We've got a steelworks that wants to stop sending people up to the top of its blast furnace just to look at things. They need a wheeled inspection robot that does the rounds by itself and sends back zoom pictures, thermal images and a carbon monoxide reading. It should see all the way round without having to unwind, and from straight down to straight up, with the cameras at least 750 mm off the floor. They'll also want to add up to 3 kg of their own sensors beside the cameras. We'd build about 60 a year.

The route is tight. The narrowest gate is 750 mm clear, some pipes hang at 1.2 m, and it has to turn round on a landing 1.2 m wide. Ramps go up to 8 degrees, and it must hold there with the power off. Floor plates overlap with edges up to 8 mm. A brisk 3 km/h is enough. Keep it under 75 kg, because that's what their stair trolley takes. Expect dust, hose jets (IP55) and 40 °C air, but no explosive zones. It should run 8 hours at an average of 100 W, then recharge unattended within 6 hours. One person must be able to change the battery on site. People still work up there, so if it touches someone it has to stop before anything hard reaches them.

We have our own machining, sheet metal, welding, printing and plastics forming, plus the usual outside suppliers for castings, forgings, mouldings, extrusions, gears, electronics and coatings.

---

**What the route asks of the wheels**

I allow 63 kg for the robot and 3 kg for added sensors. On an 8° ramp, with 2% rolling drag, the push is 66 × 9.81 × (0.139 + 0.02) = 103 N. On two 250 mm wheels that is 6.4 N m each. For the structure I take 3 g vertically, as an allowance for plate edges, and 1 g sideways. For the battery and the aerials I take 3 g in every direction.

Four fixed wheels would be simple, but they scrub when they turn. On a 416 mm wheelbase with friction of 0.6, the turning moment is 0.6 × 647 × 0.208 = 81 N m, or 21 N m at the wheels of each side. Four steered wheels avoid that, at the price of four steering drives to seal. I choose two driven front wheels and two rear casters. The robot then turns about the middle of its front axle, and its farthest corner sweeps a radius of about 540 mm.

Only 75 mm lies between the frame rail and the tyre, too little for an in-line gearmotor. So the motor goes into the hub: a bought direct-drive unit of 8 N m rated and 20 peak. At 460°/s it gives 1.0 m/s. It cannot hold without power, so a spring-applied brake of 10 N m sits beside each driven wheel. Even a 10° ramp needs only 7 N m a wheel.

The axle is 17 mm C45 steel with a 9 mm bore for the motor's cable. A 3 g load of 655 N acts 62 mm from the clamp block, which gives about 105 MPa at the axle's flat. The hub parts are turned 6061, with bearing and rotor seats cut in one chucking.

Four wheels on a lapped floor need some give. Each caster therefore has a swing arm that lets its 140 mm wheel rise 9.8 mm. The spring is preloaded against a stop, so the body doesn't nod as the head moves. A caster carries about 106 N, so the preload must reach 106 × 60 / 47 = 135 N. At 4 mm of fitted compression that calls for at least 34 N/mm.

**A base that opens at both ends**

The battery is the heaviest single item, so it lies low, just above the cross-beams, and comes out through the tail. The drive electronics stand on one plate behind a hatch in the nose. Side doors would have to pass the wheels.

The frame is 25 mm square steel tube with laser-cut 6 mm cross-beams, MIG welded in a jig. A folded sheet tub would be lighter, but the openings at nose and tail would cut it where it needs its walls. The deck is 3 mm 5052, bent down to form the nose.

For the skins I compare bent sheet, injection moulding and vacuum forming. Sheet won't take the wheel arches and the scanner's hood. Injection tools this large make no sense for 60 sets a year. Formed ABS, 3 mm thick, needs draft and one-sided tools, so the tower is split into a front and two rear shells.

**Seeing round without unwinding**

The cameras stand on a tower, with their axes 903 mm up. A laser scanner looks out below them through a 50 mm slot that runs round the front and sides. Inside, two bent aluminium sides, two equipment shelves and a rear bulkhead make the mast.

A cable loop would limit the pan, so a slip ring hangs in the pedestal and its wires rise through a hollow spindle. The pedestal is 48 mm tall. At 28 mm the visor, which reaches 122 mm below the tilt axis when the cameras look straight up, would hang 14 mm too low for the scanner's hood, and beyond 15° from ahead the tilt would end at 50°. Each head axis has a NEMA 17 stepper, a 2:1 belt and a 50:1 worm. I use a third of the motor's 0.42 N m: 0.14 × 100 × 0.3 efficiency = 4 N m. Three kilograms centred 80 mm from the tilt axis need 2.4 N m, and the tilting parts themselves, which lie mostly above that axis, add about 1.3. A belt drive alone would need a brake to hold that. The worm's lead angle is 3.6°, so it locks itself.

The two camera housings are sand cast in A356, with 4 mm walls and 1.2° draft. Rim, window, lamp, socket and shaft seats are milled afterwards. Behind the lamp each outer side is 10 mm thick, as blind threads would break through 4 mm and let water in. It takes the buyer's sensors on four M4 screws, 32 by 40 mm apart, and a socket below them gives 25.6 V, 0.5 A and CAN. Milling 120 deep boxes a year from solid would turn most of the metal into chips.

**Dust, water and heat**

Hatch, tail panel and console close on foam, with spacers that set the squeeze on hatch and panel. A nose fan pushes 2 l/s of filtered air into the bay, behind a louvre that stops jets. A second fan lifts air to the computer and router. If the 66 W inside left only with that air, it would warm by 66 / 2.4 = 27.5 K. The skins lose heat too, and I expect nearer 11 K.

Bare charging contacts would suffer in this dust, so the robot backs up to a wireless charger. The receiver is potted, because its cover drains and isn't sealed.

**Power, touch and cables**

The bought pack is 25.6 V and 40 Ah. It feeds a 40 A fuse, an isolator, a contactor and a two-channel servo driver. Stop button and safety edge act on a safety relay, which closes the brakes at once and removes drive torque 0.05 s later.

The safety edge runs across the nose and leads its hard parts by at least 10 mm. Scanner and sonars slow the robot to 0.08 m/s near obstacles. In reverse it never goes faster than that, and it turns at 8.5°/s at most, so that its farthest corner swings at 0.08 m/s too. From first touch down an 8° ramp it needs 3 mm to switch, 1.6 mm to react and 3 mm to brake: 7.6 mm in all.

Looms run above the battery's way out. Cables that come into the bay through its walls, floor or tail panel pass sealing grommets, and the tail panel's loom has a service loop and a plug.

**Order of building and service**

The frame is welded and coated first. Splash walls, hub motors and casters follow, then battery tray, deck and drive panel. The mast goes on with its equipment fitted. The finished head brings two dowels that drop into holes in the mast, and its screws are driven up from outside the mast. The tower shells close round it, then the battery slides in.

To change the battery, one person removes twelve panel screws, undoes two plugs and two ear screws, and pulls the 10 kg pack straight out.

**Check against the brief**

- Gate, 750 mm: met. The body is 535 wide, and 640 with both casters swung outward.
- Turning on 1.2 m: met, at about 1.08 m.
- Pipes at 1.2 m: met. It stands 985 high, and 1,041 as the visor swings through its highest point.
- Mass under 75 kg: met by estimate. I set out to reach 55 kg, and the pieces add up to about 63.
- Speed and ramp: met by calculation, at 1.0 m/s and 6.4 N m against 8. Grip on wet dust is to be tested.
- Holding without power: the brakes suffice, with 10 N m a wheel against 5.6 on 8°. Grip on wet dust is to be tested here too, as only the front wheels hold.
- Plate edges of 8 mm: the casters have the travel; climbing them is to be tested.
- Eight hours: met on paper, since 1,024 Wh / 100 W is 10 h.
- Recharge in 6 h: met on paper, at 4.6 h, and to be tested. An 8-hour shift takes 31 Ah. With 66 W still running, which takes 2.5 of the charger's 8 A, it would need 31 / 5.5 = 5.6 h. With scanner and cameras on too, which draw 20 W more, it would be missed at about 6.6 h. So at the charger the motion board switches them and the 35 W computer off until it finds the battery full: 31 / (8 − 1.2) = 4.6 h.
- IP55 and 40 °C air: to be tested.
- Camera height: met, at 903 mm level and about 800 looking straight down.
- View: pan is endless. The head points straight down at every pan angle, but the cameras then see the robot's own deck, so the floor right below is missed; I'd ask the buyer whether seeing it beforehand will do. Straight up is met at every pan angle, with the visor 6 mm above the scanner's hood.
- Images and carbon monoxide: met, with zoom camera, thermal imager and gas sensor.
- Rounds by itself: not shown yet. Scanner, sonars, computer and docking sensor are aboard, but the navigation software has to be written and proved on the route.
- Added sensors, 3 kg: mounting and supply are met for sensors that speak CAN. The tilt drive isn't settled: with them centred 80 mm from its axis it needs 3.7 of its 4 N m, on an assumed worm efficiency, so a loaded head must be tried before release. They clear the hood if they reach no farther than 120 mm from that axis. Their screws and sockets are on the housings' outer sides, as the bridge's top already lies 86 mm above the axis. Of the slip ring's 18 ways the two Ethernet links take 8, CAN 2 and the supply 4, so 4 stay free. The network switch has no free port, so I'd ask the buyer whether any sensor needs Ethernet.
- Battery change by one person: met; the twelve screws make it slow.
- Stop on touch: met by calculation going forward, for a leg that meets the edge once the robot has slowed to 0.08 m/s: 7.6 mm against 10. Missed if someone steps in close ahead at full speed, as from 1.0 m/s the brakes need about 0.2 m even on the level. Safety-rated sensing must slow it in time, or its speed near people must be capped; range and speed have to be worked out. Wet dust may lengthen either stop, so that needs a trial. Missed for a foot, which can slide under the edge, 139 mm up, and meet a tyre first; the outer 20 mm or so each side also lies beyond it. Missed in reverse and in turns, as nothing guards tail, sides or head, so reversing must be kept to a clear docking bay. Safety edges must ring the base, low enough for a shoe and outside tyres, swung casters and charging pad, and touch-sensing pads must cover the head. Whether it still passes the gate, clears the ramps, turns on 1.2 m and gets its pad up to the charger has to be worked out.

One more weak spot: with the brakes on, a forward push at the very top starts to tip the robot at 63 × 9.81 × 135 / 985 = 85 N on the level, and at less when it faces down a ramp. Skids under the nose must catch it; their reach and their clearance on ramps have to be worked out.

**Open points**

Not yet in the model that follows:

- Holding up its release: edges, pads, skids and safe slowing for people who step in close.

design.py (build123d, millimetres) builds the pieces and their assembly, and ends with product, the parts list, where each made piece names the folder of its shop programs. Its other words: bodies: what moves as one, the first standing still; joins: how the copies of a body hold; joints: a tree, each at 0 in the pose drawn; stops: copies that meet at the end of a range; couples: gears, screws, belts and cables; rolls: how it runs on the floor; springs: their two ends; cables: drawn only; order: each copy with the way it comes from, and how far; show: about six seconds of the product at work; along: threaded on before the wire is fixed; yearly: how many are made in a year; spec: the ratings, loads, sizes and flows of such a product; drives: what moves each axis; tools: tool points with their payload. Part 1 of 6:

FILE: design.py
"""Wheeled inspection robot for a blast furnace top: two hub motors, two sprung casters, a scanner tower and a pan-tilt camera head.

x is the robot's right, y forward, z up; the origin lies on the floor under the drive axle.
"""

import functools
import math

from build123d import *


def sin(degrees):
    return math.sin(math.radians(degrees))


def cos(degrees):
    return math.cos(math.radians(degrees))


def tan(degrees):
    return math.tan(math.radians(degrees))


def grid(dx, dy, x=0, y=0):
    return [(x + i * dx / 2, y + j * dy / 2) for i, j in ((-1, -1), (1, -1), (1, 1), (-1, 1))]


def polar(d, count, start=0):
    return [(d / 2 * cos(start + 360 * k / count), d / 2 * sin(start + 360 * k / count)) for k in range(count)]


SIDES = (-1, 1)  # left, right
UP = (Align.CENTER, Align.CENTER, Align.MIN)
DOWN = (Align.CENTER, Align.CENTER, Align.MAX)
PITCH = {2.5: 0.45, 3: 0.5, 4: 0.7, 5: 0.8, 6: 1, 8: 1.25, 12: 1.75}
CLEAR = {3: 3.4, 4: 4.5, 5: 5.5, 6: 6.6, 8: 9}
CLINCH_HOLE = {3: 4.2, 4: 5.4, 5: 6.4}
FOAM_T, FOAM_GAP = 3, 2  # closed-cell seals, free and fitted
SPACERS = {3: (3.2, 6), 4: (4.3, 8)}  # they stand in a gasket round its screws and limit its squeeze
GLUE_GAP = 0.05  # on the diameter of a bonded seat
DOWEL_D, DOWEL_PRESS, DOWEL_SLIP = 4, 3.99, 4.02  # ISO 2338 m6 pins, and their reamed holes

# ---- Main axes
TYRE_D, TYRE_W, TRACK = 250, 55, 476
AXLE_Z = TYRE_D / 2
CASTER_X, CASTER_Y, CASTER_D, CASTER_W, TRAIL = 190, -356, 140, 35, 60
PAN_Y, TILT_Z = -156, 885  # so high that the visor passes over the scanner's hood
TILT_RANGE = 90

# ---- Base skin
SHELL = 3  # wall of all formed shells
SKIRT_Z, DECK_Z, CONSOLE_Z = 166, 388, 436
NOSE_Y, TAIL_Y, TAIL_LEAN = 170, -475.5, 6
SPLIT_X, WALL_X, BULGE_X, LIP_X = 186, 208, 254, 263
SEAM, RIM_GAP = 0.6, 0.3  # between shells; under a trimmed rim, so that the shell sits on its blocks
PANEL_X = SPLIT_X - SEAM
BASE_R, RIM_R, SIDE_DRAFT = 11, 7, 3
EAR_Y = (-380, -388)  # foot and top of the rear deck's front slope
ARCH_R, LIP_R = 133, 149
LEDGE_Z, LEDGE_LEAN = 283, 2
LEDGE_EDGE_Z = LEDGE_Z - (BULGE_X - WALL_X) * tan(LEDGE_LEAN)
# The side bulge, corner by corner: (y, z) on its outer face, (y, z) at its root, corner radius
BULGE = [((-500, 90), (-502, 87), 20), ((166, 90), (169, 87), 20), ((146, 205), (149, 207), 90), ((95, 260), (100, 261), 14), ((139, 329), (143, 330), 18),
         ((92, 373), (92, 378), 20), ((-122, 241), (-128, 257), 110), ((-334, 238), (-326, 254), 35), ((-370, LEDGE_EDGE_Z), (-365, LEDGE_Z), 20),
         ((-450, LEDGE_EDGE_Z), (-451, LEDGE_Z), 32), ((-500, 205), (-502, 206), 20)]
FRONT_TRIM = [(103, 288, 6), (130, 329, 5), (92, 358, 12), (17, 316, 8), (17, 288, 8)]
FRONT_TRIM_SCREWS = [(90, 348), (25, 301), (98, 295)]
REAR_TRIM = [(-452, 190, 8), (-315, 190, 7), (-380, 262, 10), (-444, 262, 12)]
TRIM_T = 2
AERIAL_X, AERIAL_Y, AERIAL_TOP = 229, -402, 673
AERIAL_SCREW_R = 11.8
CONSOLE_HALF, CONSOLE_FOOT_Y, CONSOLE_SLOPE = 165, -272, 40
CONSOLE_SEAL_X, CONSOLE_SEAL_T = 178, 6
PANEL_T, PANEL_FOOT, PANEL_TOP, PANEL_R = 2, 180, 424, 8
PANEL_STACK = PANEL_T + FOAM_GAP  # a panel on its gasket
PAD_W, PAD_H, PAD_PROUD, PAD_Z, PAD_DRAFT = 178, 106, 58, 349, 3
PAD_SCREWS = (144, 78)

# ---- Tower skin
KNEE_Z, TOWER_Z, HOOD_Z = 548, 728, 757
FOOT_PLAN, KNEE_PLAN = (172, 160, -265), (122, 138, -238)  # half width, front, rear
TOWER_R, TOWER_DRAFT, TOWER_EDGE, NOSE_R = 16, 1.6, 6, 100
FOOT_SLOPE = math.degrees(math.atan((FOOT_PLAN[0] - KNEE_PLAN[0]) / (KNEE_Z - DECK_Z)))
TOWER_SEAM_Y = -95
FACET_Z, FACET_SLOPE = 602, 41
SLOT_Z, SLOT_END_Y, SLOT_R = (690, 740), -72, 7
SWING_R = 109  # room for the head's body, past which the hood is lifted
NOTCH_Y, NOTCH_D = (87, -53, -191), 14
WELL_D, WELL_RISE = 8.5, 32  # screw wells: each breaks out of the wall this far above its block
WELLS = [(120, DECK_Z), (-18, DECK_Z), (-158, DECK_Z), (102, 484)]  # y, and z of the block's sole
SIDE_SEAM_Z, REAR_SEAM_Z, SEAM_SCREW = (411, 514, 594, 700), (460, 590, 697), 10
MOUNT_H = 28
MOUNT_PROFILE = [(0, MOUNT_H), (16, MOUNT_H), (17, MOUNT_H - 0.5), (17, 4), (30, 4), (31, 3.5), (31, 0), (0, 0)]
PANEL_TOP_SCREWS = [(x, 413) for x in (-112, 0, 112)]
PANEL_SCREWS = [(s * 175, z) for s in SIDES for z in (263, 364)] + [(x, 190) for x in (-110, -80, 0, 80, 110)]
CLIP_SCREW = (63, 268)
START_BUTTON, DOCK_Z, DOCK_WINDOW, DOCK_STUDS = (-123, 367), 244, (46, 30), 66
BUMPER_TIP, BUMPER_BOW, BUMPER_HALF, EDGE_DEPTH = 190, 2000, 245, 22  # the safety edge: foremost point, radius of its rail, half length, depth
BUMPER_W, BUMPER_H, BUMPER_SCREWS = 15, 20, (-100, -60, 60, 100)
BUMPER_CENTRE = BUMPER_TIP - EDGE_DEPTH - BUMPER_W / 2 - BUMPER_BOW
BUMPER_ARC = 2 * math.degrees(math.asin(BUMPER_HALF / BUMPER_BOW))
EDGE_LEAD_X = -80  # where the safety edge's lead passes the rail

# ---- Frame and deck
PLATE, FLOOR_T, BEAM_T, TUBE, TUBE_WALL, TUBE_R = 3, 1, 6, 25, 1.2, 3
RAIL_Z, RAIL_X, RAIL_FRONT = 159, 122.5, 158
FLOOR_Z = RAIL_Z - FLOOR_T
BEAM_Z = RAIL_Z + TUBE
BEAM_TOP = BEAM_Z + BEAM_T
STRAP_Y, STRAP_W, STRAP_Z = (70, -75, -205), 30, DECK_Z - PLATE - BEAM_T
POST_Y = (STRAP_Y[0], STRAP_Y[2])
TOP_RAIL_L = STRAP_Y[0] - STRAP_Y[2] + STRAP_W
DOOR_X, DOOR_SILL, DOOR_TAB = 134, 198, (172, -428)  # the opening lies between the splash walls
NOSE_SCREWS, FLOOR_LIP_Z = [(s * 85, 175) for s in SIDES], 183
SONARS, GAS_SENSOR = [(x, 235) for x in (-150, -45, 45, 150)], (-35, 320)
HATCH_X, HATCH_Z, HATCH_LAP = 120, (193, 359), 11  # the opening in the nose, through which the drive panel comes out
HATCH_STACK = PLATE + FOAM_GAP  # the front panel on its gasket
HATCH_SCREWS = [(s * (HATCH_X + HATCH_LAP / 2), z) for s in SIDES for z in (200, 276, 352)] + grid(90, HATCH_Z[1] - HATCH_Z[0] + HATCH_LAP, 0, sum(HATCH_Z) / 2)
CONSOLE_OPENING = (256, 88, 12, 0, -384)  # in the deck, for the console's leads: width, length, corner, centre
DECK_OPENING, DECK_OPENING_Y = (130, 70, 12), (-140, 0)  # for cables and air: width, length, corner
COAMING = 9  # round each opening, higher than the tower's drain notches
FLOOR_DRAINS, FLOOR_DRAIN_D = [(0, 52), (0, -445)], 10
DUCT, DUCT_Y = (80, 140, 25), STRAP_Y[2]  # holds the rear loom above the battery's way out
GROMMET_D, MOTOR_ENTRY, LEAD_ENTRY = 20, (16, 7), (10, 3)  # entries are sealed: hole, cable
FLOOR_GROMMETS, LEAD_GROMMETS = [(s * 88, 122) for s in SIDES], [(-88, 96), (88, 96), (-88, 74)]  # for the motors; for the brakes and the safety edge
WALL_T, WALL_SIDE_X = 1.5, RAIL_X + TUBE / 2
WALL_TOE_LAP = 8  # the splash wall's toe laps the rail's end, and the floor's weld stops short of it
WALL_GROMMETS = [(NOSE_Y - 40, SONARS[0][1]), (AERIAL_Y, 360)]  # for the leads of the outer sonar and of the aerial
BRACKET_L, BRACKET_H, BRACKET_W, BRACKET_HOLE, BRACKET_SIDE_HOLES = 55, 32, 40, 49, [(s * 10, 22) for s in SIDES]
LOW_BRACKET_Y, CONSOLE_BLOCK_Y, BLOCK_H, INSERT_X, INSERT_L = -281, -322, 8, -5, 8
TAB_L, TAB_W, TAB_T = 36, 18, 5
STAY_X, STAY_Z = 198, (295, 330)  # the flank's front stay: its upright, and the face that is bonded
AERIAL_GROMMET_D, AERIAL_WEB_X, AERIAL_FOOT = 6, 200, (226, 23, 18)  # foot: x of its screw, offset from the aerial, width
HEEL_Y = AERIAL_Y - AERIAL_FOOT[1] - AERIAL_FOOT[2] / 2  # the caster beam's ends reach back under that foot
CASTER_BEAM_W, HEEL_X = 108, 192  # outside HEEL_X it widens under the flank's feet
BATTERY, BATTERY_Y, BATTERY_LEDGE = (196, 276, 140), -224, (10, 6)  # the hold-down ledge at its front: length, height
HANDLE, END_HANDLE = (44, 120, 62), (130, 45, 12, 40)  # each folding handle: width, length, x; the pull handle: width, reach, bar, height
BATTERY_EAR = (113, 31, 38)  # x and height of its hole, and its width
BATTERY_SOCKET = (10, 100)  # on its rear face: x, height
BATTERY_PLUG, DOOR_PLUG, PLUG_NOSE = (25, 32, 42), (20, 26, 36), 12  # thread, diameter, length; the sockets' threaded length
TRAY_T, TRAY_PLAY, TRAY_LIP, TRAY_FRONT = 2, 1, 20, -13
RUNNER_X, RUNNER_W, RUNNER_H, RUNNER_END = 90, 12, 8, -440
RUNNER_SCREWS, RUNNER_SINK = (-115, -275), 0.5  # their heads lie this far under the sliding face
BATTERY_BOLTS = [(s * 60, y) for y in (-25, -314) for s in SIDES]
WALL_UNIT, WALL_UNIT_HOLES, WALL_UNIT_T = (-350, 300), 30, 30  # the fuse box on the left wall and the door's socket on the right: y and z, pitch, depth
LOOM_D, CLIP_REACH, CLIP_T = 7, 10, 1.5  # the door's loom and its clip
PAD_ENTRY = (GROMMET_D, LOOM_D)  # seals the loom where it leaves the bay for the charging pad
PANEL_Y, PANEL_HALF, PANEL_EDGE_Z, PANEL_TOE = 33, 105, 353, 62  # the upright plate that carries the drive's electrics
PANEL_BOLTS = [(s * 96, 51) for s in SIDES]
DRIVER_AT, DRIVER_HOLES = (25, 298), (140, 60)
CONTACTOR_AT, CONTACTOR_HOLES = (-12, 222), 54
PRECHARGE_AT, PRECHARGE_HOLES = (55, 222), 46
RAIL_AT, RAIL_HOLES = (-79, 295), 36
POWER_BOARD, POWER_BOARD_AT, POWER_STANDOFF = (130, 80), (0, 110), 12  # it lies on the floor, just behind the hatch
BOARD_T, BOARD_EDGE, BOARD_RISE, CLINCH_STANDOFF = 1.6, 4.5, 8, 4.2
POWER_PLUGS = {"head": (-45, 32), "computer": (-27, 32), "switch": (-9, 32), "motion": (9, 32), "router": (27, 32), "scanner": (45, 32), "fan": (57, 18), "relay": (-58, 16), "battery": (-45, -31)}

# ---- Cooling air
FAN_W, FAN_BORE, FAN_SCREWS, FAN_T, TOWER_FAN_T, FILTER_T, FAN_BOSS = 60, 57, 50, 25, 15, 5, 12
FAN_AT, TOWER_FAN_Y = (50, 321), 118
AIR_W, AIR_WALL = 66, 1.6  # of the air box and the riser
AIR_BOX_Z, AIR_BOX_DEPTH, AIR_BOX_FALL = (254, 354), 28, 3  # its floor falls to the drain holes
LOUVRE_Z, LOUVRE_DEPTH = (268, 293), 12  # the hood behind the slots
VENT_SLOT, VENT_Z, VENT_DRAIN = (58, 5), (272.5, 280, 287.5), (4, 40)  # drain holes: diameter, pitch
RISER_DEPTH, RISER_TOP, RISER_OUTLETS, OUTLET_W, OUTLET_PITCH = 22, 614, [(478, 498), (588, 600)], 12, 15  # outlets: at the computer's fins, and over the router

# ---- Mast
MAST_X, MAST_REAR, MAST_BOLT_X, MAST_FLANGE_X = 83, -222, 101, 64
MAST_TOP, HEAD_PLATE_T, HEAD_PLATE_HALF, HEAD_PLATE_BOLTS = 706, 6, 105, (190, 96)
SHELF_L, SHELF_Y, SHELF_Z, SHELF_LIP, SHELF_SCREWS = 290, -41, (440, 550), 26, (240, 17)
BULKHEAD_Y, BULKHEAD_Z = -218, 545
SHELF_SLOT = (-30, 110, 26)  # for the cables: y, length, width
BIG_UNIT, SMALL_UNIT = (120, 130, 0, 62), (91, 71, 0, -88)  # hole patterns on a shelf: pitches, and centre
MOTION_BOARD = (SMALL_UNIT[0] + 2 * BOARD_EDGE, SMALL_UNIT[1] + 2 * BOARD_EDGE)
MOTION_PLUGS = {"start": (-30, 33), "dock": (-15, 33), "power": (0, 33), "driver": (15, 33), "sensors": (30, 33), "head": (-21, -33), "battery": (-4, -33), "socket": (32, -33), "computer": (41, 0)}
SCANNER_D, SCANNER_H, SCANNER_Y, SCANNER_Z, SCANNER_PCD = 109, 81, 63, 671, 70
SCANNER_SHELF_SCREWS, BAFFLE_Y, BAFFLE_HALF, BAFFLE_TOP = (-12, 58), -80, 108, 722
SHELF_GAP, SHELF_SQUEEZE, SHELF_SEAL_Z = 3, 1.2, SCANNER_Z - 9  # from the scanner's shelf to the shell, how much wider its seal is, and the seal's lower edge
BAFFLE_SEAL_T, BAFFLE_LAP, BAFFLE_SEAL_Y = 6, 4, BAFFLE_Y + PLATE + 4.4  # y of its front face; the baffle squeezes its rim to 4.4
DRAIN_D, DRAIN_X = 6, 12  # two holes in the nose, level with that shelf

# ---- Hub motor, about its axle: z runs outward from the tyre's middle
RIM_D, FLANGE_D, ROTOR_D, WHEEL_PCD, SPOKES, TYRE_HOLES = 176, 186, 158, 167, 5, 32
AXLE_D, AXLE_FLAT, AXLE_BORE, AXLE_END = 17, 7, 9, -100
ROTOR_SEAT, HUB_SEAT = ROTOR_D + GLUE_GAP, 39.98  # N7, each outer ring against a shoulder
HUB_BEARING, HUB_BEARING_Z, HUB_SEAL = (17, 40, 12), (-37, 13), (17, 30, 7)
STACK_Z, STACK_L, STATOR_D, STATOR_HUB_Z = -17, 22, 141, -9
AXLE_PROFILE = [(0, 24.5), (16, 24.5), (17, 24), (17, 13), (19, 13), (20, 12.5), (20, STATOR_HUB_Z), (23, STATOR_HUB_Z), (23, -25), (17, -25), (17, -45.5), (16.96, -46),
                (16.96, AXLE_END + 2), (15.5, AXLE_END), (0, AXLE_END)]
HUB_PROFILE = [(34, 27), (47, 27), (48, 26.5), (48, 19), (155, 19), (156, 18.5), (156, 14), (RIM_D, 14), (RIM_D, -24), (RIM_D - 2, -25), (ROTOR_D + 1.5, -25), (ROTOR_SEAT, -24), (ROTOR_SEAT, 7),
               (144, 7), (144, 13), (41, 13), (HUB_SEAT, 13.5), (HUB_SEAT, 25), (34, 25)]
COVER_PROFILE = [(146, -19.2), (ROTOR_D - 1, -19.2), (ROTOR_D, -19.7), (ROTOR_D, -25), (FLANGE_D, -25), (FLANGE_D, -29), (FLANGE_D - 2, -30), (64, -30), (52, -36), (52, -44), (50, -45),
                 (31, -45), (30, -44.5), (30, -38), (33, -38), (33, -37), (HUB_SEAT, -37), (HUB_SEAT, -25.5), (41, -25), (146, -25)]
COVER_GROOVE = (155, -23.6, 2.6)  # O-ring groove: diameter, z, width
FACE_PROFILE = [(48.2, 26.5), (160, 26.5), (166, 28), (FLANGE_D - 3, 28), (FLANGE_D, 26.5), (FLANGE_D, 23), (RIM_D, 23), (RIM_D, 15), (RIM_D - 2, 14), (157, 14), (156.1, 14.5), (156.1, 23.5), (48.2, 23.5)]
SPOKE_WINDOW = [(30, -8, 4), (57, -28.5, 4), (63.5, 0, 50), (57, 28.5, 4), (30, 8, 4)]
CAP_PROFILE = [(0, 29.5), (41, 29.5), (44, 28.5), (44, 27), (34 - GLUE_GAP, 27), (34 - GLUE_GAP, 25.6), (33.4, 25.2), (0, 25.2)]
BLOCK_X, BLOCK_L, BLOCK_W, BLOCK_BOLTS, CAP_BOLTS, CAP_T = 158, 36, 64, (20, 44), (22, 30), 8
BRAKE_D, BRAKE_HOLES, BRAKE_HEX, BRAKE_HEX_END, BRAKE_DISC = 94, 44, 44, -38.5, (78, -43.5, -39.5)  # disc: diameter and faces
BRAKE_BACK = BLOCK_X + BLOCK_L / 2 - TRACK / 2
MANDREL_THREAD = (6, 10)  # in the axle's end, for the mandrel that guides the magnets over the stator

# ---- Caster, about its swivel, trailing toward -y
PIVOT_Z, FORK_T, CROWN_Z, CROWN_L = 106, 5, (136, 156), 38
CHEEK = [(-19, 90, 8), (48, 92, 3), (48, 122, 3), (22, CROWN_Z[1] + 2, 2), (-19, CROWN_Z[1] + 2, 2)]
CHEEK_SCREWS = grid(23, 10, 0, 146)
ARM_X, ARM_W, ARM_NOSE, ARM_SWING = 20, 26, 58, (0, 9)  # the wheel rises 10 mm
BUSH_FLANGE, ARM_PLAY = 1, 0.3  # each side
FORK_X = ARM_X + FORK_T + BUSH_FLANGE + ARM_PLAY
SPRING_Y, SPRING_D, SPRING_WIRE, SPRING_L, SPRING_FREE, SEAT_Z = 47, 20, 3, 34, 38, 109
SPRING_Z = SEAT_Z + FORK_T
ARM_BRIDGE_TOP = SEAT_Z  # the spring's preload holds it against the seat until the wheel meets a bump
SLEEVE_D = 13
SLEEVE_Z = PIVOT_Z + (SPRING_Z - PIVOT_Z + (SPRING_Y + SLEEVE_D / 2) * sin(ARM_SWING[1])) / cos(ARM_SWING[1]) - SPRING_Z - SPRING_L  # meets the seat at full bump
SPRING_CAP_PROFILE = [(0, 3), (SPRING_D - 1, 3), (SPRING_D, 2.5), (SPRING_D, 0), (SLEEVE_D, 0), (SLEEVE_D, SLEEVE_Z), (0, SLEEVE_Z)]
STUB_HEAD = 33
STUB_PROFILE = [(0, 6), (43, 6), (43, 0), (10.04, 0), (10.04, -5), (9.96, -5.3), (9.96, -11.5), (9, -12), (0, -12)]  # knurled in the cheek
CASTER_AXLE_PROFILE = [(0, 4), (20, 4), (22, 3), (22, 0), (9.97, 0), (9.97, -49.3), (9, -49.8), (0, -49.8)]
N7 = 0.02  # a bearing's seat lies this far under its outer ring
SWIVEL_BEARING, SWIVEL_Z, CASTER_PLATE, CASTER_BOLTS = (12, 32, 15.9), 160, (85, 100, 10), (60, 80)
CROWN_TOP, CROWN_NECK = BEAM_Z - SWIVEL_BEARING[2], (25, 18, 1.5)  # neck: diameters, and the height of the step that meets the inner ring
CASTER_BEARING = (10, 26, 8)

# ---- Head: x and y from the pan axis
BODY_X, BODY_Y, BODY_Z, BODY_SEAM, BODY_TOP, BODY_R, COVER_T = 74, 73, 762, 782, 925, 38, 2
NECK_D, BOSS_D, BOSS_H = 84, 11, 15
COLLAR_D, COLLAR_T, COLLAR_PCD = 70, 2, 60  # the ring round each tilt boss
NECK_SEAL, PEDESTAL_PILOT = (112, 4), (80, 3)  # diameter and height of each
PEDESTAL_Z, HEAD_PCD, SPINDLE_PCD, SLIP_RING_PCD = MAST_TOP + HEAD_PLATE_T, 100, 60, 35
PEDESTAL_PROFILE = [(73, 48), (NECK_D - 1, 48), (NECK_D, 47.5), (NECK_D, 10), (115, 10), (116, 9.5), (116, 0.5), (115, 0), (PEDESTAL_PILOT[0] - 0.2, 0), (PEDESTAL_PILOT[0] - 0.2, 0.5 - PEDESTAL_PILOT[1]),
                    (PEDESTAL_PILOT[0] - 1.2, -PEDESTAL_PILOT[1]), (46, -PEDESTAL_PILOT[1]), (46, 40), (72, 40), (72, 47.5)]
SPINDLE_Z, PAN_PAD_Z, HEAD_BORE = PEDESTAL_Z + 40, 796, 11
SPINDLE_PROFILE = [(HEAD_BORE, 78), (17, 78), (18 - GLUE_GAP, 77.5), (18 - GLUE_GAP, 73), (19, 73), (20, 72.3), (20, 41.5), (34, 41.5), (35, 41), (35, 22), (38.5, 22), (40, 20), (40, 8), (71.85, 8), (71.85, 0.5), (71, 0), (HEAD_BORE, 0)]
PAN_BEARING, PAN_SEAL, TILT_BEARING, TILT_SEAL, WORM_BEARING = (35, 55, 10), (40, 62, 7), (20, 37, 9), (20, 35, 7), (8, 19, 6)
PAN_CLIP, PAN_CLIP_Z = (58, 2.15, 2), PAN_PAD_Z - 2 - 2 * PAN_BEARING[2]  # DIN 472 groove: diameter, width; ring thickness
CHEEK_X, CHEEK_SCREW_Y, CHEEK_DOWEL_Y = 64, (-52, 0, 52), (-26, 26)
MODULE, TEETH, WORM_D, WHEEL_W, BACKLASH = 1, 50, 16, 10, 0.04
CENTRES, LEAD = (MODULE * TEETH + WORM_D) / 2, math.pi * MODULE
WORM_RISE, LUG_X, WORM_L = 18, 21, 26  # worm axis over its bracket's sole; inner faces of the lugs; threaded length
MOTOR_FACE = LUG_X + WORM_BEARING[2]
WORM_JOURNAL = WORM_BEARING[0] + 0.008  # m5
WORM_SHAFT_PROFILE = [(0, 47.4), (3, 50), (7, 50), (7.98, 49.5), (7.98, 28), (WORM_JOURNAL, 27.8), (WORM_JOURNAL, LUG_X), (11, LUG_X), (11, WORM_L / 2), (WORM_JOURNAL, WORM_L / 2), (WORM_JOURNAL, -26.5), (7, -27), (3, -27), (0, -24.4)]
WORM_PROFILE = [(9, WORM_L / 2), (18, WORM_L / 2), (18, -WORM_L / 2), (13, -WORM_L / 2), (13, 1 - LUG_X), (11, -LUG_X), (8.02, -LUG_X), (8.02, WORM_L / 2 - 0.5)]
WORM_PIN, WORM_PIN_Z = (2.5, 12), -(LUG_X + WORM_L / 2) / 2
WHEEL_PROFILE = [(21, WHEEL_W / 2), (53, WHEEL_W / 2), (53, -WHEEL_W / 2), (28, -WHEEL_W / 2), (28, -WORM_RISE + 1.5), (25, -WORM_RISE), (21, -WORM_RISE), (20.01, -WORM_RISE + 0.5), (20.01, WHEEL_W / 2 - 0.5)]
BRACKET_SCREWS, PLATE_SCREWS = [(s * 14, -18.5) for s in SIDES], [(-18.5, 7), (-18.5, -11), (7, -12.5)]
BRACKET_DOWELS = [(s * 5.5, BRACKET_SCREWS[0][1]) for s in SIDES]
WORM_SEAT = WORM_BEARING[1] + 0.02  # the outer rings slide in between a shoulder and the motor plate, and are set in retaining compound
BELT_TEETH, BELT_CENTRES, PULLEY_END = 70, 39.49, 49.5  # GT2, 20 to 40 teeth
NEMA, NEMA_HOLES, NEMA_PILOT = 42.3, 31, 22
KEY_W, KEY_H, KEY_SEAT = 6, 4, 2.5  # DIN 6885-3 low keys
TILT_HALF, TILT_WAIST, TILT_KEYS = 106, 22 - GLUE_GAP, [(53, 16), (93, 12), (-93, 12)]  # keys: middle, length
WHEEL_X = CHEEK_X - WORM_RISE
TILT_SHAFT_PROFILE = [(HEAD_BORE + 1, TILT_HALF), (18.5, TILT_HALF), (20, TILT_HALF - 2), (20, WHEEL_X - WHEEL_W / 2), (TILT_WAIST, WHEEL_X - WHEEL_W / 2), (TILT_WAIST, -CHEEK_X), (20, -CHEEK_X), (20, 2 - TILT_HALF), (18.5, -TILT_HALF), (HEAD_BORE + 1, -TILT_HALF),
                      (HEAD_BORE, 0.5 - TILT_HALF), (HEAD_BORE, TILT_HALF - 0.5)]
SPIGOT_L, FLANGE_PCD = 4, 38
FLANGE_PROFILE = [(21, SPIGOT_L), (27, SPIGOT_L), (27.97, SPIGOT_L - 0.5), (27.97, 0), (50, 0), (50, -9.5), (49, -10), (21, -10), (20.01, -9.5), (20.01, SPIGOT_L - 0.5)]
ARM_Z, ARM_POSTS, READER_R, READER_HOLES = 831, [(s * 11, 41) for s in SIDES], 26, 18
ARM_HALF, ARM_TURN = 15, 30  # the pan encoder's arm is turned aside from the tilt motor's shaft and pulley
ARM_FEET = [(x * cos(ARM_TURN) - y * sin(ARM_TURN), x * sin(ARM_TURN) + y * cos(ARM_TURN)) for x, y in ARM_POSTS]
HEAD_BOARD, HEAD_BOARD_Z = (100, 66), 821
HEAD_PLUGS = {"pan motor": (-33, 27), "left housing": (-17, 27), "slip ring": (0, 27), "right housing": (17, 27), "tilt motor": (33, 27), "tilt encoder": (-42, 16), "pan encoder": (42, 16)}

# ---- Camera housings: x from the housing's middle, y and z from the tilt axis
POD_X, POD_HALF, POD_FRONT, POD_SHOULDER, POD_REAR, POD_TAIL = 152, 59, 84, -62, -110, 30
POD_BOTTOM, LID_Z, POD_WALL, POD_DRAFT, LENS_Z = -33, 67, 4, 1.2, 18
POD_RIM = LID_Z - FOAM_GAP
POD_PLAN = [(-POD_TAIL, POD_REAR, 4), (POD_TAIL, POD_REAR, 4), (POD_HALF, POD_SHOULDER, 4), (POD_HALF, POD_FRONT, 4), (-POD_HALF, POD_FRONT, 4), (-POD_HALF, POD_SHOULDER, 4)]
# Room in the right housing, with pads for the blind screws of flange and bezel, for the lamp and for the buyer's sensors
POD_ROOM = [(-30.5, -101, 8), (30.5, -101, 8), (55, -61, 8), (55, -42, 6), (49, -35, 6), (49, 72, 8), (-55, 72, 10), (-55, 32, 6), (-45.5, 22, 6), (-45.5, -22, 6), (-55, -32, 6), (-55, -61, 8)]
POD_SEAT, WINDOW_SEAT, LAMP_Y, LENS_Y = 56.5, 81, 40, 68
SENSOR_HOLES, SENSOR_SOCKET, SENSOR_STUD = grid(32, 40, -10, 24), (-10, -17), (16, 9)  # for the buyer's sensors: y and z of screws and socket; the socket's thread and its length
SHAFT_BORES = [(28, SPIGOT_L + 0.2), (23.2, SPIGOT_L + 2.8), (20.2, 14)]  # register, O-ring's room and lip: diameter, depth
LID_SCREWS, BRIDGE_SCREWS, VISOR_POSTS = [(s * 52, 78) for s in SIDES] + [(54, 32)] + [(s * 18, -105.5) for s in SIDES], (-52.5, 32), (40, -60)
WINDOW_D, WINDOW_T, BEZEL_PCD, APERTURE = 60, 3, 69, 52
BEZEL_PROFILE = [(APERTURE + 2, 7), (76, 7), (78, 6), (78, 0), (WINDOW_D + 0.6, 0), (WINDOW_D + 0.6, WINDOW_T + 1.6), (APERTURE, WINDOW_T + 1.6), (APERTURE, 6)]
SLED_T, SLED_DROP, CAMERA_SCREWS = 1.5, 19, (-25, 8)
BRIDGE_T, VISOR_T, VISOR_POST_L, VISOR_Y = 16, 1.5, 25, (-122, 94)  # pointing straight up or down, the visor passes 2 mm outside the cover's bosses
POST_WASHER_T = 0.8
VISOR_RISE = POST_WASHER_T + VISOR_POST_L
VISOR_WAVE = [(224, 6), (170, VISOR_RISE, 100), (134, VISOR_RISE, 100), (88, BRIDGE_T, 150)]  # x, height over the lids, radius


# ---- Drawing helpers


def outline(corners, inset=0.0):
    """A face from anticlockwise corners (x, y) or (x, y, radius), set in by inset."""
    points = [Vector(c[0], c[1]) for c in corners]
    runs = []
    for k, p in enumerate(points):
        before, after = (p - points[k - 1]).normalized(), (points[(k + 1) % len(points)] - p).normalized()
        turn = math.atan2(before.cross(after).Z, before.dot(after))
        inward = Vector(-before.Y - after.Y, before.X + after.X).normalized()
        p = p + inward * (inset / math.cos(turn / 2))
        r = corners[k][2] - math.copysign(1, turn) * inset if len(corners[k]) > 2 else 0
        leg = r * abs(math.tan(turn / 2))
        runs.append((p - before * leg, p + inward * math.copysign(r / math.cos(turn / 2) - r, turn), p + after * leg) if r > 0 else (p, None, p))
    edges = []
    for k, (start, middle, end) in enumerate(runs):
        if (start - runs[k - 1][2]).length > 1e-6:
            edges.append(Edge.make_line(runs[k - 1][2], start))
        if middle:
            edges.append(Edge.make_three_point_arc(start, middle, end))
    return Face(Wire(edges))


def oblong(x0, x1, y0, y1, r=0):
    return [(x, y, r) if r else (x, y) for x, y in ((x0, y0), (x1, y0), (x1, y1), (x0, y1))]


def centred(w, h, r=0, x=0, y=0):
    return oblong(x - w / 2, x + w / 2, y - h / 2, y + h / 2, r)


def strip(path, t, r=None):
    """The section of bent sheet: path runs along one face, and the metal lies on its left. A corner may carry its own inner radius."""
    points = [Vector(p[0], p[1]) for p in path]
    near, far = [], []
    for k, p in enumerate(points):
        before = (p - points[k - 1] if k else points[1] - p).normalized()
        after = (points[k + 1] - p).normalized() if k + 1 < len(points) else before
        turn = math.atan2(before.cross(after).Z, before.dot(after))
        q = p + Vector(-before.Y - after.Y, before.X + after.X).normalized() * (t / math.cos(turn / 2))
        inner = path[k][2] if len(path[k]) > 2 else r or t
        near.append((p.X, p.Y, inner + t * (turn > 0)) if abs(turn) > 1e-6 else (p.X, p.Y))
        far.append((q.X, q.Y, inner + t * (turn < 0)) if abs(turn) > 1e-6 else (q.X, q.Y))
    return outline(near + far[::-1])


def block(x0, x1, y0, y1, z0, z1):
    return Solid.make_box(x1 - x0, y1 - y0, z1 - z0, Plane((x0, y0, z0)))


def facing(at, way, x=None):
    """A place whose z axis points along way."""
    return Plane(origin=at, z_dir=way, x_dir=x).location


def bore(place, d, depth):
    """The room of a plain hole that goes in at place, against its z axis."""
    return Solid.make_cylinder(d / 2, depth, Plane.XY.offset(-depth)).moved(place if isinstance(place, Location) else Pos(*place))


def turned(profile):
    """A solid of revolution about z from (diameter, z) corners."""
    return Solid.revolve(Face(Wire.make_polygon([(d / 2, 0, z) for d, z in profile])), 360, Axis.Z)


def seat(place, d, depth):
    """The room of a fitting bore with a 0.5 mm lead-in."""
    return turned([(0, 0), (d + 1, 0), (d, -0.5), (d, -depth), (0, -depth)]).moved(place)


def tapped(place, d, depth):
    """The room of a blind tapped hole: the thread at its major diameter, and the tap drill three pitches deeper."""
    core, deep = d - PITCH[d], depth + 3 * PITCH[d]
    return turned([(0, 0), (d, 0), (d, -depth), (core, -depth), (core, -deep), (0, -deep - 0.3 * core)]).moved(place if isinstance(place, Location) else Pos(*place))


def doweled(place, depth):
    """The room of a blind reamed hole that takes a dowel's free end."""
    return turned([(0, 0), (DOWEL_SLIP, 0), (DOWEL_SLIP, -depth), (0, -depth - 0.3 * DOWEL_D)]).moved(place)


def sunk(place, d, depth, under=0):
    """The room of a clearance hole, countersunk for an ISO 10642 head whose top lies at place, so far under the face."""
    top = 2.24 * d + 0.1
    return turned([(0, under), (top + 2 * under, under), (CLEAR[d], (CLEAR[d] - top) / 2), (CLEAR[d], -depth), (0, -depth)]).moved(place if isinstance(place, Location) else Pos(*place))


def ring(inner, outer, z0, z1):
    return turned([(inner, z0), (outer, z0), (outer, z1), (inner, z1)])


def keyseat(place, length, depth, width=KEY_W):
    """The room of a round-ended slot that lies along x and goes in against z."""
    return Solid.extrude(outline(oblong(-length / 2, length / 2, -width / 2, width / 2, width / 2)), (0, 0, -depth)).moved(place)


def cut(*rooms):
    """Takes rooms out of the piece that is being built."""
    add(list(rooms), mode=Mode.SUBTRACT)


FLIP = Rot(180, 0, 0)


# ---- Skin: ABS shells, vacuum formed over raised tools. Each body, set in by SHELL, is its own tool.


def tail_y(z, inset=0.0):
    return TAIL_Y + (z - SKIRT_Z) * tan(TAIL_LEAN) + inset / cos(TAIL_LEAN)


def on_tail(x, z, inset=0.0):
    """A place on the leaning rear face, its z axis pointing out and its y axis up the face."""
    return facing((x, tail_y(z), z), (0, -cos(TAIL_LEAN), sin(TAIL_LEAN)), (1, 0, 0)) * Pos(0, 0, -inset)


def on_ledge(side):
    return Pos(side * AERIAL_X, AERIAL_Y, LEDGE_Z - (AERIAL_X - WALL_X) * tan(LEDGE_LEAN)) * Rot(0, side * LEDGE_LEAN, 0)


def bulge_section(x, inset):
    f = (x - WALL_X) / (BULGE_X - WALL_X)
    return Plane.YZ.offset(x) * outline([(y0 + (y1 - y0) * f, z0 + (z1 - z0) * f, r) for (y1, z1), (y0, z0), r in BULGE], inset)


@functools.cache
def side_body(inset):
    """The right flank as a solid; it runs on past the skirt and the seam, where it is trimmed."""
    back, low, wall, face = SPLIT_X - 10, SKIRT_Z - 24, WALL_X - inset, BULGE_X - inset
    profile = [(tail_y(low), low, BASE_R), (NOSE_Y, low, BASE_R), (NOSE_Y, DECK_Z, BASE_R), (EAR_Y[0], DECK_Z, 8), (EAR_Y[1], CONSOLE_Z, BASE_R), (tail_y(CONSOLE_Z), CONSOLE_Z, BASE_R)]
    with BuildPart() as relief:
        add(block(back, wall, -600, 240, 40, 480))
        loft([bulge_section(wall - 1, inset), bulge_section(face, inset)], ruled=True)
        fillet(relief.faces().sort_by(Axis.X)[-1].edges(), 9 - inset)
        fillet(relief.faces().filter_by(Plane.YZ).sort_by(Axis.X)[-2].inner_wires()[0].edges(), 4 + inset)
    with BuildPart() as flank:
        extrude(Plane.YZ.offset(back) * outline(profile, inset - (SPLIT_X - back) * tan(SIDE_DRAFT)), LIP_X - back, dir=(1, 0, 0), taper=SIDE_DRAFT)
        add(relief.part, mode=Mode.INTERSECT)
        walls = [f for f in flank.faces() if f.bounding_box().min.X < back + 0.01 < f.bounding_box().max.X - 0.1]
        rim = [e for f in walls for e in f.edges() if e.bounding_box().min.X > wall - 0.1]
        fillet(rim, RIM_R - inset)
    lip = outline([(0, face - 1), (LIP_R + 1 - 0.6 * inset, face - 1), (LIP_R - 6 - 0.5 * inset, LIP_X - inset, 7 - inset), (0, LIP_X - inset)])
    with BuildPart() as body:
        add(flank.part)
        add(Pos(0, 0, AXLE_Z) * Rot(0, 0, -90) * Solid.revolve(lip, 360, Axis.Y) & block(back, LIP_X + 1, -200, 200, low + 12, DECK_Z))
    return body.part


def side_holes():
    """Drilled holes of the right shell: (place, diameter)."""
    return [*[(facing((BULGE_X, y, z), (1, 0, 0)), CLEAR[3]) for y, z in FRONT_TRIM_SCREWS], (on_ledge(1), 10),
            *[(on_ledge(1) * Pos(*p), CLEAR[3]) for p in polar(2 * AERIAL_SCREW_R, 4, 45)]]


@functools.cache
def make_right_side_shell():
    with BuildPart() as shell:
        add(side_body(0))
        add(block(SPLIT_X, LIP_X + 1, -500, 200, SKIRT_Z, 500), mode=Mode.INTERSECT)
        add(side_body(SHELL), mode=Mode.SUBTRACT)
        cut(bore(facing((LIP_X + 1, 0, AXLE_Z), (1, 0, 0)), 2 * ARCH_R, 12), *[bore(place * Pos(0, 0, 1), d, SHELL + 2) for place, d in side_holes()])
    return shell.part


def make_left_side_shell():
    with BuildPart() as shell:
        add(mirror(make_right_side_shell(), Plane.YZ, mode=Mode.PRIVATE))
    return shell.part


def tower_half(z):
    """The tower's outer half width at height z."""
    return KNEE_PLAN[0] - (z - KNEE_Z) * tan(FOOT_SLOPE if z < KNEE_Z else TOWER_DRAFT)


def on_tower_side(side, y, z):
    slope = FOOT_SLOPE if z < KNEE_Z else TOWER_DRAFT
    return facing((side * tower_half(z), y, z), (side * cos(slope), 0, sin(slope)), (0, -1, 0))


def on_tower_rear(x, z):
    slope = math.degrees(math.atan((KNEE_PLAN[2] - FOOT_PLAN[2]) / (KNEE_Z - DECK_Z))) if z < KNEE_Z else TOWER_DRAFT
    return facing((x, KNEE_PLAN[2] + (z - KNEE_Z) * tan(slope), z), (0, -cos(slope), sin(slope)), (1, 0, 0))


def nose_plan(z, inset=0.0):
    """The round-nosed upper tower at height z."""
    half, front, rear = KNEE_PLAN
    return outline([(-half, rear, TOWER_R), (half, rear, TOWER_R), (half, front, NOSE_R), (-half, front, NOSE_R)], inset + (z - KNEE_Z) * tan(TOWER_DRAFT))


@functools.cache
def tower_body(inset, run_out=10):
    """The whole tower as a solid: flared foot, faceted shoulders, round nose and scanner hood. It runs out below the deck."""
    half, front, rear = KNEE_PLAN
    low, knee = DECK_Z - run_out, KNEE_Z - inset / 6
    foot = [k + (f - k) * (KNEE_Z - low) / (KNEE_Z - DECK_Z) for f, k in zip(FOOT_PLAN, KNEE_PLAN)]
    foot = [f - math.copysign(inset * math.hypot(1, (f - k) / (KNEE_Z - low)), f) for f, k in zip(foot, KNEE_PLAN)]
    waist = Pos(0, 0, knee) * outline(oblong(-half, half, rear, front, TOWER_R), inset + (knee - KNEE_Z) * tan(TOWER_DRAFT))
    facet = Plane((0, front, FACET_Z), x_dir=(1, 0, 0), z_dir=(0, sin(FACET_SLOPE), cos(FACET_SLOPE))).offset(-inset)
    with BuildPart() as shoulders:
        extrude(waist, SLOT_Z[0] + 20 - knee, dir=(0, 0, 1), taper=TOWER_DRAFT)
        split(bisect_by=facet, keep=Keep.BOTTOM)
        fillet([e for e in shoulders.faces().sort_by(Axis(facet.origin, facet.z_dir))[-1].edges() if e.center().Z < SLOT_Z[0] + 19], TOWER_EDGE - inset)
        add(block(-half, half, 0, front + 1, knee, TOWER_Z), mode=Mode.INTERSECT)
    with BuildPart() as nose:
        extrude(Pos(0, 0, knee) * nose_plan(knee, inset), TOWER_Z - inset - knee, dir=(0, 0, 1), taper=TOWER_DRAFT)
        fillet(nose.edges().group_by(Axis.Z)[-1], TOWER_EDGE - inset)
    start = TOWER_Z - 14
    with BuildSketch(Plane.XY.offset(start)) as horns:
        add(nose_plan(start, inset))
        with Locations((0, PAN_Y)):
            Circle(SWING_R + inset, mode=Mode.SUBTRACT)
        with Locations((0, TOWER_SEAM_Y + 2 + inset)):
            Rectangle(300, 200, align=(Align.CENTER, Align.MAX), mode=Mode.SUBTRACT)
        fillet(horns.vertices().group_by(Axis.Y)[0], 9 - inset)
    with BuildPart() as hood:
        extrude(horns.sketch, HOOD_Z - inset - start, taper=TOWER_DRAFT)
        fillet(hood.edges().group_by(Axis.Z)[-1], TOWER_EDGE - inset)
    with BuildPart() as body:
        loft([Pos(0, 0, low) * outline(oblong(-foot[0], foot[0], foot[2], foot[1], TOWER_R - inset)), waist], ruled=True)
        add(nose.part)
        add(shoulders.part)
        add(hood.part)
    return body.part


def well_x(sole):
    return tower_half(sole + WELL_RISE)


def tower_shell(room):
    """The part of the tower's wall that lies in room, with its screw wells and drain notches."""
    with BuildPart() as shell:
        add(tower_body(0))
        add(room, mode=Mode.INTERSECT)
        add(tower_body(SHELL), mode=Mode.SUBTRACT)
        cut(*[bore((s * well_x(sole), y, sole + 50), WELL_D, 44) for s in SIDES for y, sole in WELLS])
        cut(*[bore(facing((s * FOOT_PLAN[0], y, DECK_Z), (s, 0, 0)) * Pos(0, 0, 1), NOTCH_D, 9) for s in SIDES for y in NOTCH_Y])
    return shell.part


def slot_profile():
    return oblong(SLOT_END_Y, NOSE_Y, *SLOT_Z, SLOT_R)


DRAINS = [facing((s * DRAIN_X, KNEE_PLAN[1], SCANNER_Z + DRAIN_D / 2), (0, 1, 0)) for s in SIDES]


def make_front_tower_shell():
    with BuildPart() as shell:
        add(tower_shell(block(-200, 200, TOWER_SEAM_Y + SEAM / 2, 200, DECK_Z + RIM_GAP, 800)))
        with BuildPart(mode=Mode.SUBTRACT):  # the scanner's slot, through the outer wall only
            extrude(Plane.YZ * outline(slot_profile()), 150, both=True)
            add(block(-100, 100, SLOT_END_Y - 1, 0, *SLOT_Z), mode=Mode.SUBTRACT)
        cut(*[bore(place, DRAIN_D, 9) for place in DRAINS])
    return shell.part


def seam_screws(side):
    """Screws along the tower's seams that pass through the rear shell of that side."""
    return [on_tower_side(side, TOWER_SEAM_Y - SEAM_SCREW, z) for z in SIDE_SEAM_Z] + [on_tower_rear(SEAM_SCREW, z) for z in REAR_SEAM_Z if side > 0]


def rear_tower_shell(side):
    with BuildPart() as shell:
        add(tower_shell(block(*sorted((side * SEAM / 2, side * 200)), -300, TOWER_SEAM_Y - SEAM / 2, DECK_Z + RIM_GAP, 800)))
        cut(bore((0, PAN_Y, TOWER_Z + 1), NECK_D + 3, SHELL + 2), *[bore(place * Pos(0, 0, 1), CLEAR[4], SHELL + 2) for place in seam_screws(side)])
    return shell.part


def make_left_tower_shell():
    return rear_tower_shell(-1)


def make_right_tower_shell():
    return rear_tower_shell(1)


def on_console_slope(x):
    rise = (CONSOLE_Z - DECK_Z) / 2 - 1
    return facing((x, CONSOLE_FOOT_Y - rise / tan(CONSOLE_SLOPE), DECK_Z + rise), (0, sin(CONSOLE_SLOPE), cos(CONSOLE_SLOPE)), (1, 0, 0))


def on_console_side(y, z):
    return facing((-CONSOLE_HALF + (z - DECK_Z) * tan(FOOT_SLOPE), y, z), (-cos(FOOT_SLOPE), 0, sin(FOOT_SLOPE)), (0, 1, 0))


# What the console carries: place and hole
CONSOLE_UNITS = {"Stop button": (Pos(88, -390, CONSOLE_Z), 22.3), "Isolator": (Pos(-52, -392, CONSOLE_Z), 22.3), "Reset button": (Pos(5, -390, CONSOLE_Z), 16.2),
                 "Satellite aerial": (Pos(-120, -396, CONSOLE_Z), 12.2), "Speaker": (on_console_slope(0), 42.3), "Microphone": (on_console_slope(-70), 16.2), "Charging socket": (on_console_side(-352, 411), 16.5)}


def console_bar(low, inset):
    """The section of the console's cross bar down to low, set in by inset."""
    foot = EAR_Y[0] + (EAR_Y[0] - EAR_Y[1]) * (DECK_Z - low + inset) / (CONSOLE_Z - DECK_Z)
    return outline([(tail_y(low - inset, PANEL_STACK), low - inset), (foot, low - inset), (EAR_Y[1], CONSOLE_Z, BASE_R), (tail_y(CONSOLE_Z, PANEL_STACK), CONSOLE_Z, BASE_R - PANEL_T)], inset)

@functools.cache
def console_body(inset):
    """The rear deck: a cross bar between the flanks' ears, and a wedge ahead of it."""
    low, reach = DECK_Z - 10, PANEL_X + 12
    wedge = [(-420, low - inset), (CONSOLE_FOOT_Y + (DECK_Z - low + inset) / tan(CONSOLE_SLOPE), low - inset), (CONSOLE_FOOT_Y - (CONSOLE_Z - DECK_Z) / tan(CONSOLE_SLOPE), CONSOLE_Z, BASE_R), (-420, CONSOLE_Z)]
    with BuildPart() as front:
        extrude(Plane.YZ * outline(wedge, inset), reach, both=True)
        for s in SIDES:
            split(bisect_by=Plane((s * CONSOLE_HALF, 0, DECK_Z), z_dir=(s * cos(FOOT_SLOPE), 0, sin(FOOT_SLOPE))).offset(-inset), keep=Keep.BOTTOM)
        fillet([e for e in front.edges() if abs(e.center().X) > 100 and e.center().Z > low + 1 and e.center().Y > -410], TOWER_EDGE - inset)
    with BuildPart() as body:
        extrude(Plane.YZ * console_bar(low, inset), reach, both=True)
        for s in SIDES:
            split(bisect_by=Plane((s * reach, 0, low), z_dir=(s * cos(5), 0, sin(5))), keep=Keep.BOTTOM)
        add(front.part)
    return body.part


def make_console():
    with BuildPart() as shell:
        add(console_body(0))
        add(block(-PANEL_X, PANEL_X, -500, CONSOLE_FOOT_Y - 3.5, DECK_Z + 0.75 * FOAM_T, 500), mode=Mode.INTERSECT)  # the rim squeezes its gasket by a quarter
        add(console_body(SHELL), mode=Mode.SUBTRACT)
        cut(*[bore(place * Pos(0, 0, 1), d, SHELL + 2) for place, d in CONSOLE_UNITS.values()], *[bore(on_tail(x, z), CLEAR[4], PANEL_STACK + SHELL + 1) for x, z in PANEL_TOP_SCREWS])
    return shell.part


def make_console_seal():
    """Shuts an end of the cross bar off from the wheel's well, and is pressed on the console's gasket"""
    with BuildPart() as seal:
        extrude(console_bar(DECK_Z + FOAM_GAP, SHELL), CONSOLE_SEAL_T)
    return seal.part


DECK_REAR = tail_y(DECK_Z, PANEL_STACK + SEAM)


def make_console_gasket():
    """A closed ring on the deck, under the whole of the console's rim"""
    outer = [(PANEL_X, DECK_REAR, 2), (PANEL_X, EAR_Y[0] + 1, 2), (CONSOLE_HALF + 2, EAR_Y[0] + 1, 2), (CONSOLE_HALF + 2, CONSOLE_FOOT_Y - 2, 4)]
    end, side = CONSOLE_SEAL_X - 1, CONSOLE_HALF - 3.5
    inner = [(end, DECK_REAR + 7, 2), (end, EAR_Y[0] - 6, 2), (side, EAR_Y[0] - 6, 2), (side, CONSOLE_FOOT_Y - 10, 6)]
    outer, inner = (right + [(-x, y, r) for x, y, r in right[::-1]] for right in (outer, inner))
    return flat_plate(outer, FOAM_T, windows=[inner])


def pad_body(inset):
    with BuildPart() as body:
        extrude(Pos(0, 0, -10) * outline(oblong(-PAD_W / 2, PAD_W / 2, -PAD_H / 2, PAD_H / 2, 11), inset - 10 * tan(PAD_DRAFT)), PAD_PROUD + 10 - inset, dir=(0, 0, 1), taper=PAD_DRAFT)
        fillet(body.edges().group_by(Axis.Z)[-1], TOWER_EDGE - inset)
    return body.part


def make_charging_pad():
    with BuildPart() as pad:
        add(pad_body(0))
        split(bisect_by=Plane.XY.offset(RIM_GAP))
        add(pad_body(SHELL), mode=Mode.SUBTRACT)
        cut(*[bore((x, y, PAD_PROUD), CLEAR[4], SHELL) for x, y in grid(*PAD_SCREWS)])
    return pad.part


def trim_plate(corners, screws=()):
    with BuildPart() as plate:
        extrude(outline(corners), TRIM_T)
        if screws:
            with Locations(*screws):
                Hole(CLEAR[3] / 2)
    return plate.part


def make_front_trim():
    return trim_plate(FRONT_TRIM, FRONT_TRIM_SCREWS)


def make_rear_trim():
    return trim_plate(REAR_TRIM)


def wall_block(*rooms):
    """Bonded inside a leaning wall, which lies toward +x"""
    def wall(z):
        return (WELL_RISE - z) * tan(FOOT_SLOPE) - SHELL / cos(FOOT_SLOPE)
    with BuildPart() as foot:
        extrude(Plane.XZ * outline([(-14, 0), (wall(2), 0), (wall(2), 2), (wall(20), 20), (-6, 20), (-14, BLOCK_H)]), 14, both=True)
        cut(*rooms)
    return foot.part


def make_foot_block():
    return wall_block(block(-15, 10, -8, 8, BLOCK_H, 21), bore((0, 0, BLOCK_H), CLEAR[4], BLOCK_H))


def make_console_block():
    return wall_block(bore(Pos(INSERT_X, 0, 0) * FLIP, 5, INSERT_L + 2))


def make_seam_tab():
    with BuildPart() as tab:
        extrude(outline(oblong(-TAB_L / 2, TAB_L / 2, -TAB_W / 2, TAB_W / 2, 2)), TAB_T)
        with Locations((SEAM_SCREW, 0)):
            Hole(4 / 2)
    return tab.part


def make_shell_bracket():
    """An angle: its back lies on x = 0, its seat on z = 0."""
    with BuildPart() as bracket:
        extrude(Plane.XZ * strip([(BRACKET_L, 0), (0, 0), (0, -BRACKET_H)], PLATE), BRACKET_W / 2, both=True)
        cut(bore((BRACKET_HOLE, 0, 0), CLINCH_HOLE[4], PLATE), *[bore(facing((0, y, -z), (-1, 0, 0)), CLEAR[4], PLATE) for y, z in BRACKET_SIDE_HOLES])
    return bracket.part


def make_flank_stay():
    """Reaches from the front deck strap into the right flank's bulge; the left one is the same, turned round"""
    face, (low, step), hole = BULGE_X - SHELL, STAY_Z, BRACKET_BOLTS[-1][0]
    with BuildPart() as stay:
        extrude(Plane.XZ * strip([(face, low), (face, step), (STAY_X, step), (STAY_X, STRAP_Z), (hole - 8, STRAP_Z)], PLATE), BRACKET_W / 2, both=True)
        cut(bore((hole, 0, STRAP_Z), CLEAR[5], PLATE))
    return stay.part


def make_aerial_mount():
    with BuildPart() as mount:
        add(turned(MOUNT_PROFILE))
        cut(bore((0, 0, MOUNT_H), 12, 10), bore((0, 0, MOUNT_H), 12 - 1, MOUNT_H), *[bore((x, y, 4), CLEAR[3], 4) for x, y in polar(2 * AERIAL_SCREW_R, 4, 45)])
    return mount.part


def up_tail(z):
    """How far up the rear face a height lies, from the skirt."""
    return (z - SKIRT_Z) / cos(TAIL_LEAN)


DOOR_PLAN = oblong(-PANEL_X, PANEL_X, up_tail(PANEL_FOOT), up_tail(PANEL_TOP), PANEL_R)


def make_rear_panel():
    """Drawn on the rear face: y runs up it from the skirt, z out."""
    with BuildPart() as panel:
        with BuildSketch(Plane.XY.offset(-PANEL_T)):
            add(outline(DOOR_PLAN))
            with Locations([(x, up_tail(z)) for x, z in (*PANEL_SCREWS, *PANEL_TOP_SCREWS, CLIP_SCREW)], grid(*PAD_SCREWS, 0, up_tail(PAD_Z))):
                Circle(CLEAR[4] / 2, mode=Mode.SUBTRACT)
            with Locations((START_BUTTON[0], up_tail(START_BUTTON[1]))):
                Circle(16.2 / 2, mode=Mode.SUBTRACT)
            with Locations((0, up_tail(PAD_Z))):
                Circle(GROMMET_D / 2, mode=Mode.SUBTRACT)
            with Locations((0, up_tail(DOCK_Z))):
                RectangleRounded(*DOCK_WINDOW, 2, mode=Mode.SUBTRACT)
                with GridLocations(DOCK_STUDS, 0, 2, 1):
                    Circle(3 / 2, mode=Mode.SUBTRACT)
        extrude(amount=PANEL_T)
    return panel.part


def make_door_gasket():
    """Bonded to the rear panel; it closes on the door frame, and above the deck on the console"""
    low, high = up_tail(DOOR_SILL), up_tail(DECK_Z + 14)
    windows = [oblong(-DOOR_X - 1, DOOR_X + 1, low, high, 10), *[oblong(*sorted((s * (DOOR_X + 11), s * (DOOR_X + 32))), low, high, 8) for s in SIDES]]
    return flat_plate(DOOR_PLAN, FOAM_T, ([(x, up_tail(z)) for x, z in PANEL_SCREWS + PANEL_TOP_SCREWS], SPACERS[4][1]), windows=windows)


def make_tail_skirt():
    """Carries the skirt on under the rear panel; it is bonded to the door frame."""
    with BuildPart() as skirt:
        with BuildSketch():
            add(outline(oblong(-PANEL_X, PANEL_X, 0, up_tail(PANEL_FOOT + 2))))
            add(outline(DOOR_PLAN, -SEAM), mode=Mode.SUBTRACT)
        extrude(amount=PANEL_STACK)
    return skirt.part


def on_nose(x, z, inset=0):
    return facing((x, NOSE_Y - inset, z), (0, 1, 0), (-1, 0, 0))


MAST_BOLTS = [(s * MAST_BOLT_X, y) for s in SIDES for y in STRAP_Y]
BRACKET_BOLTS = [(s * (WALL_X - SHELL - BRACKET_HOLE), y) for s in SIDES for y in STRAP_Y]
CONSOLE_BLOCK_X = CONSOLE_HALF - WELL_RISE * tan(FOOT_SLOPE)
CONSOLE_SCREWS = [(s * (CONSOLE_BLOCK_X + INSERT_X), CONSOLE_BLOCK_Y) for s in SIDES]
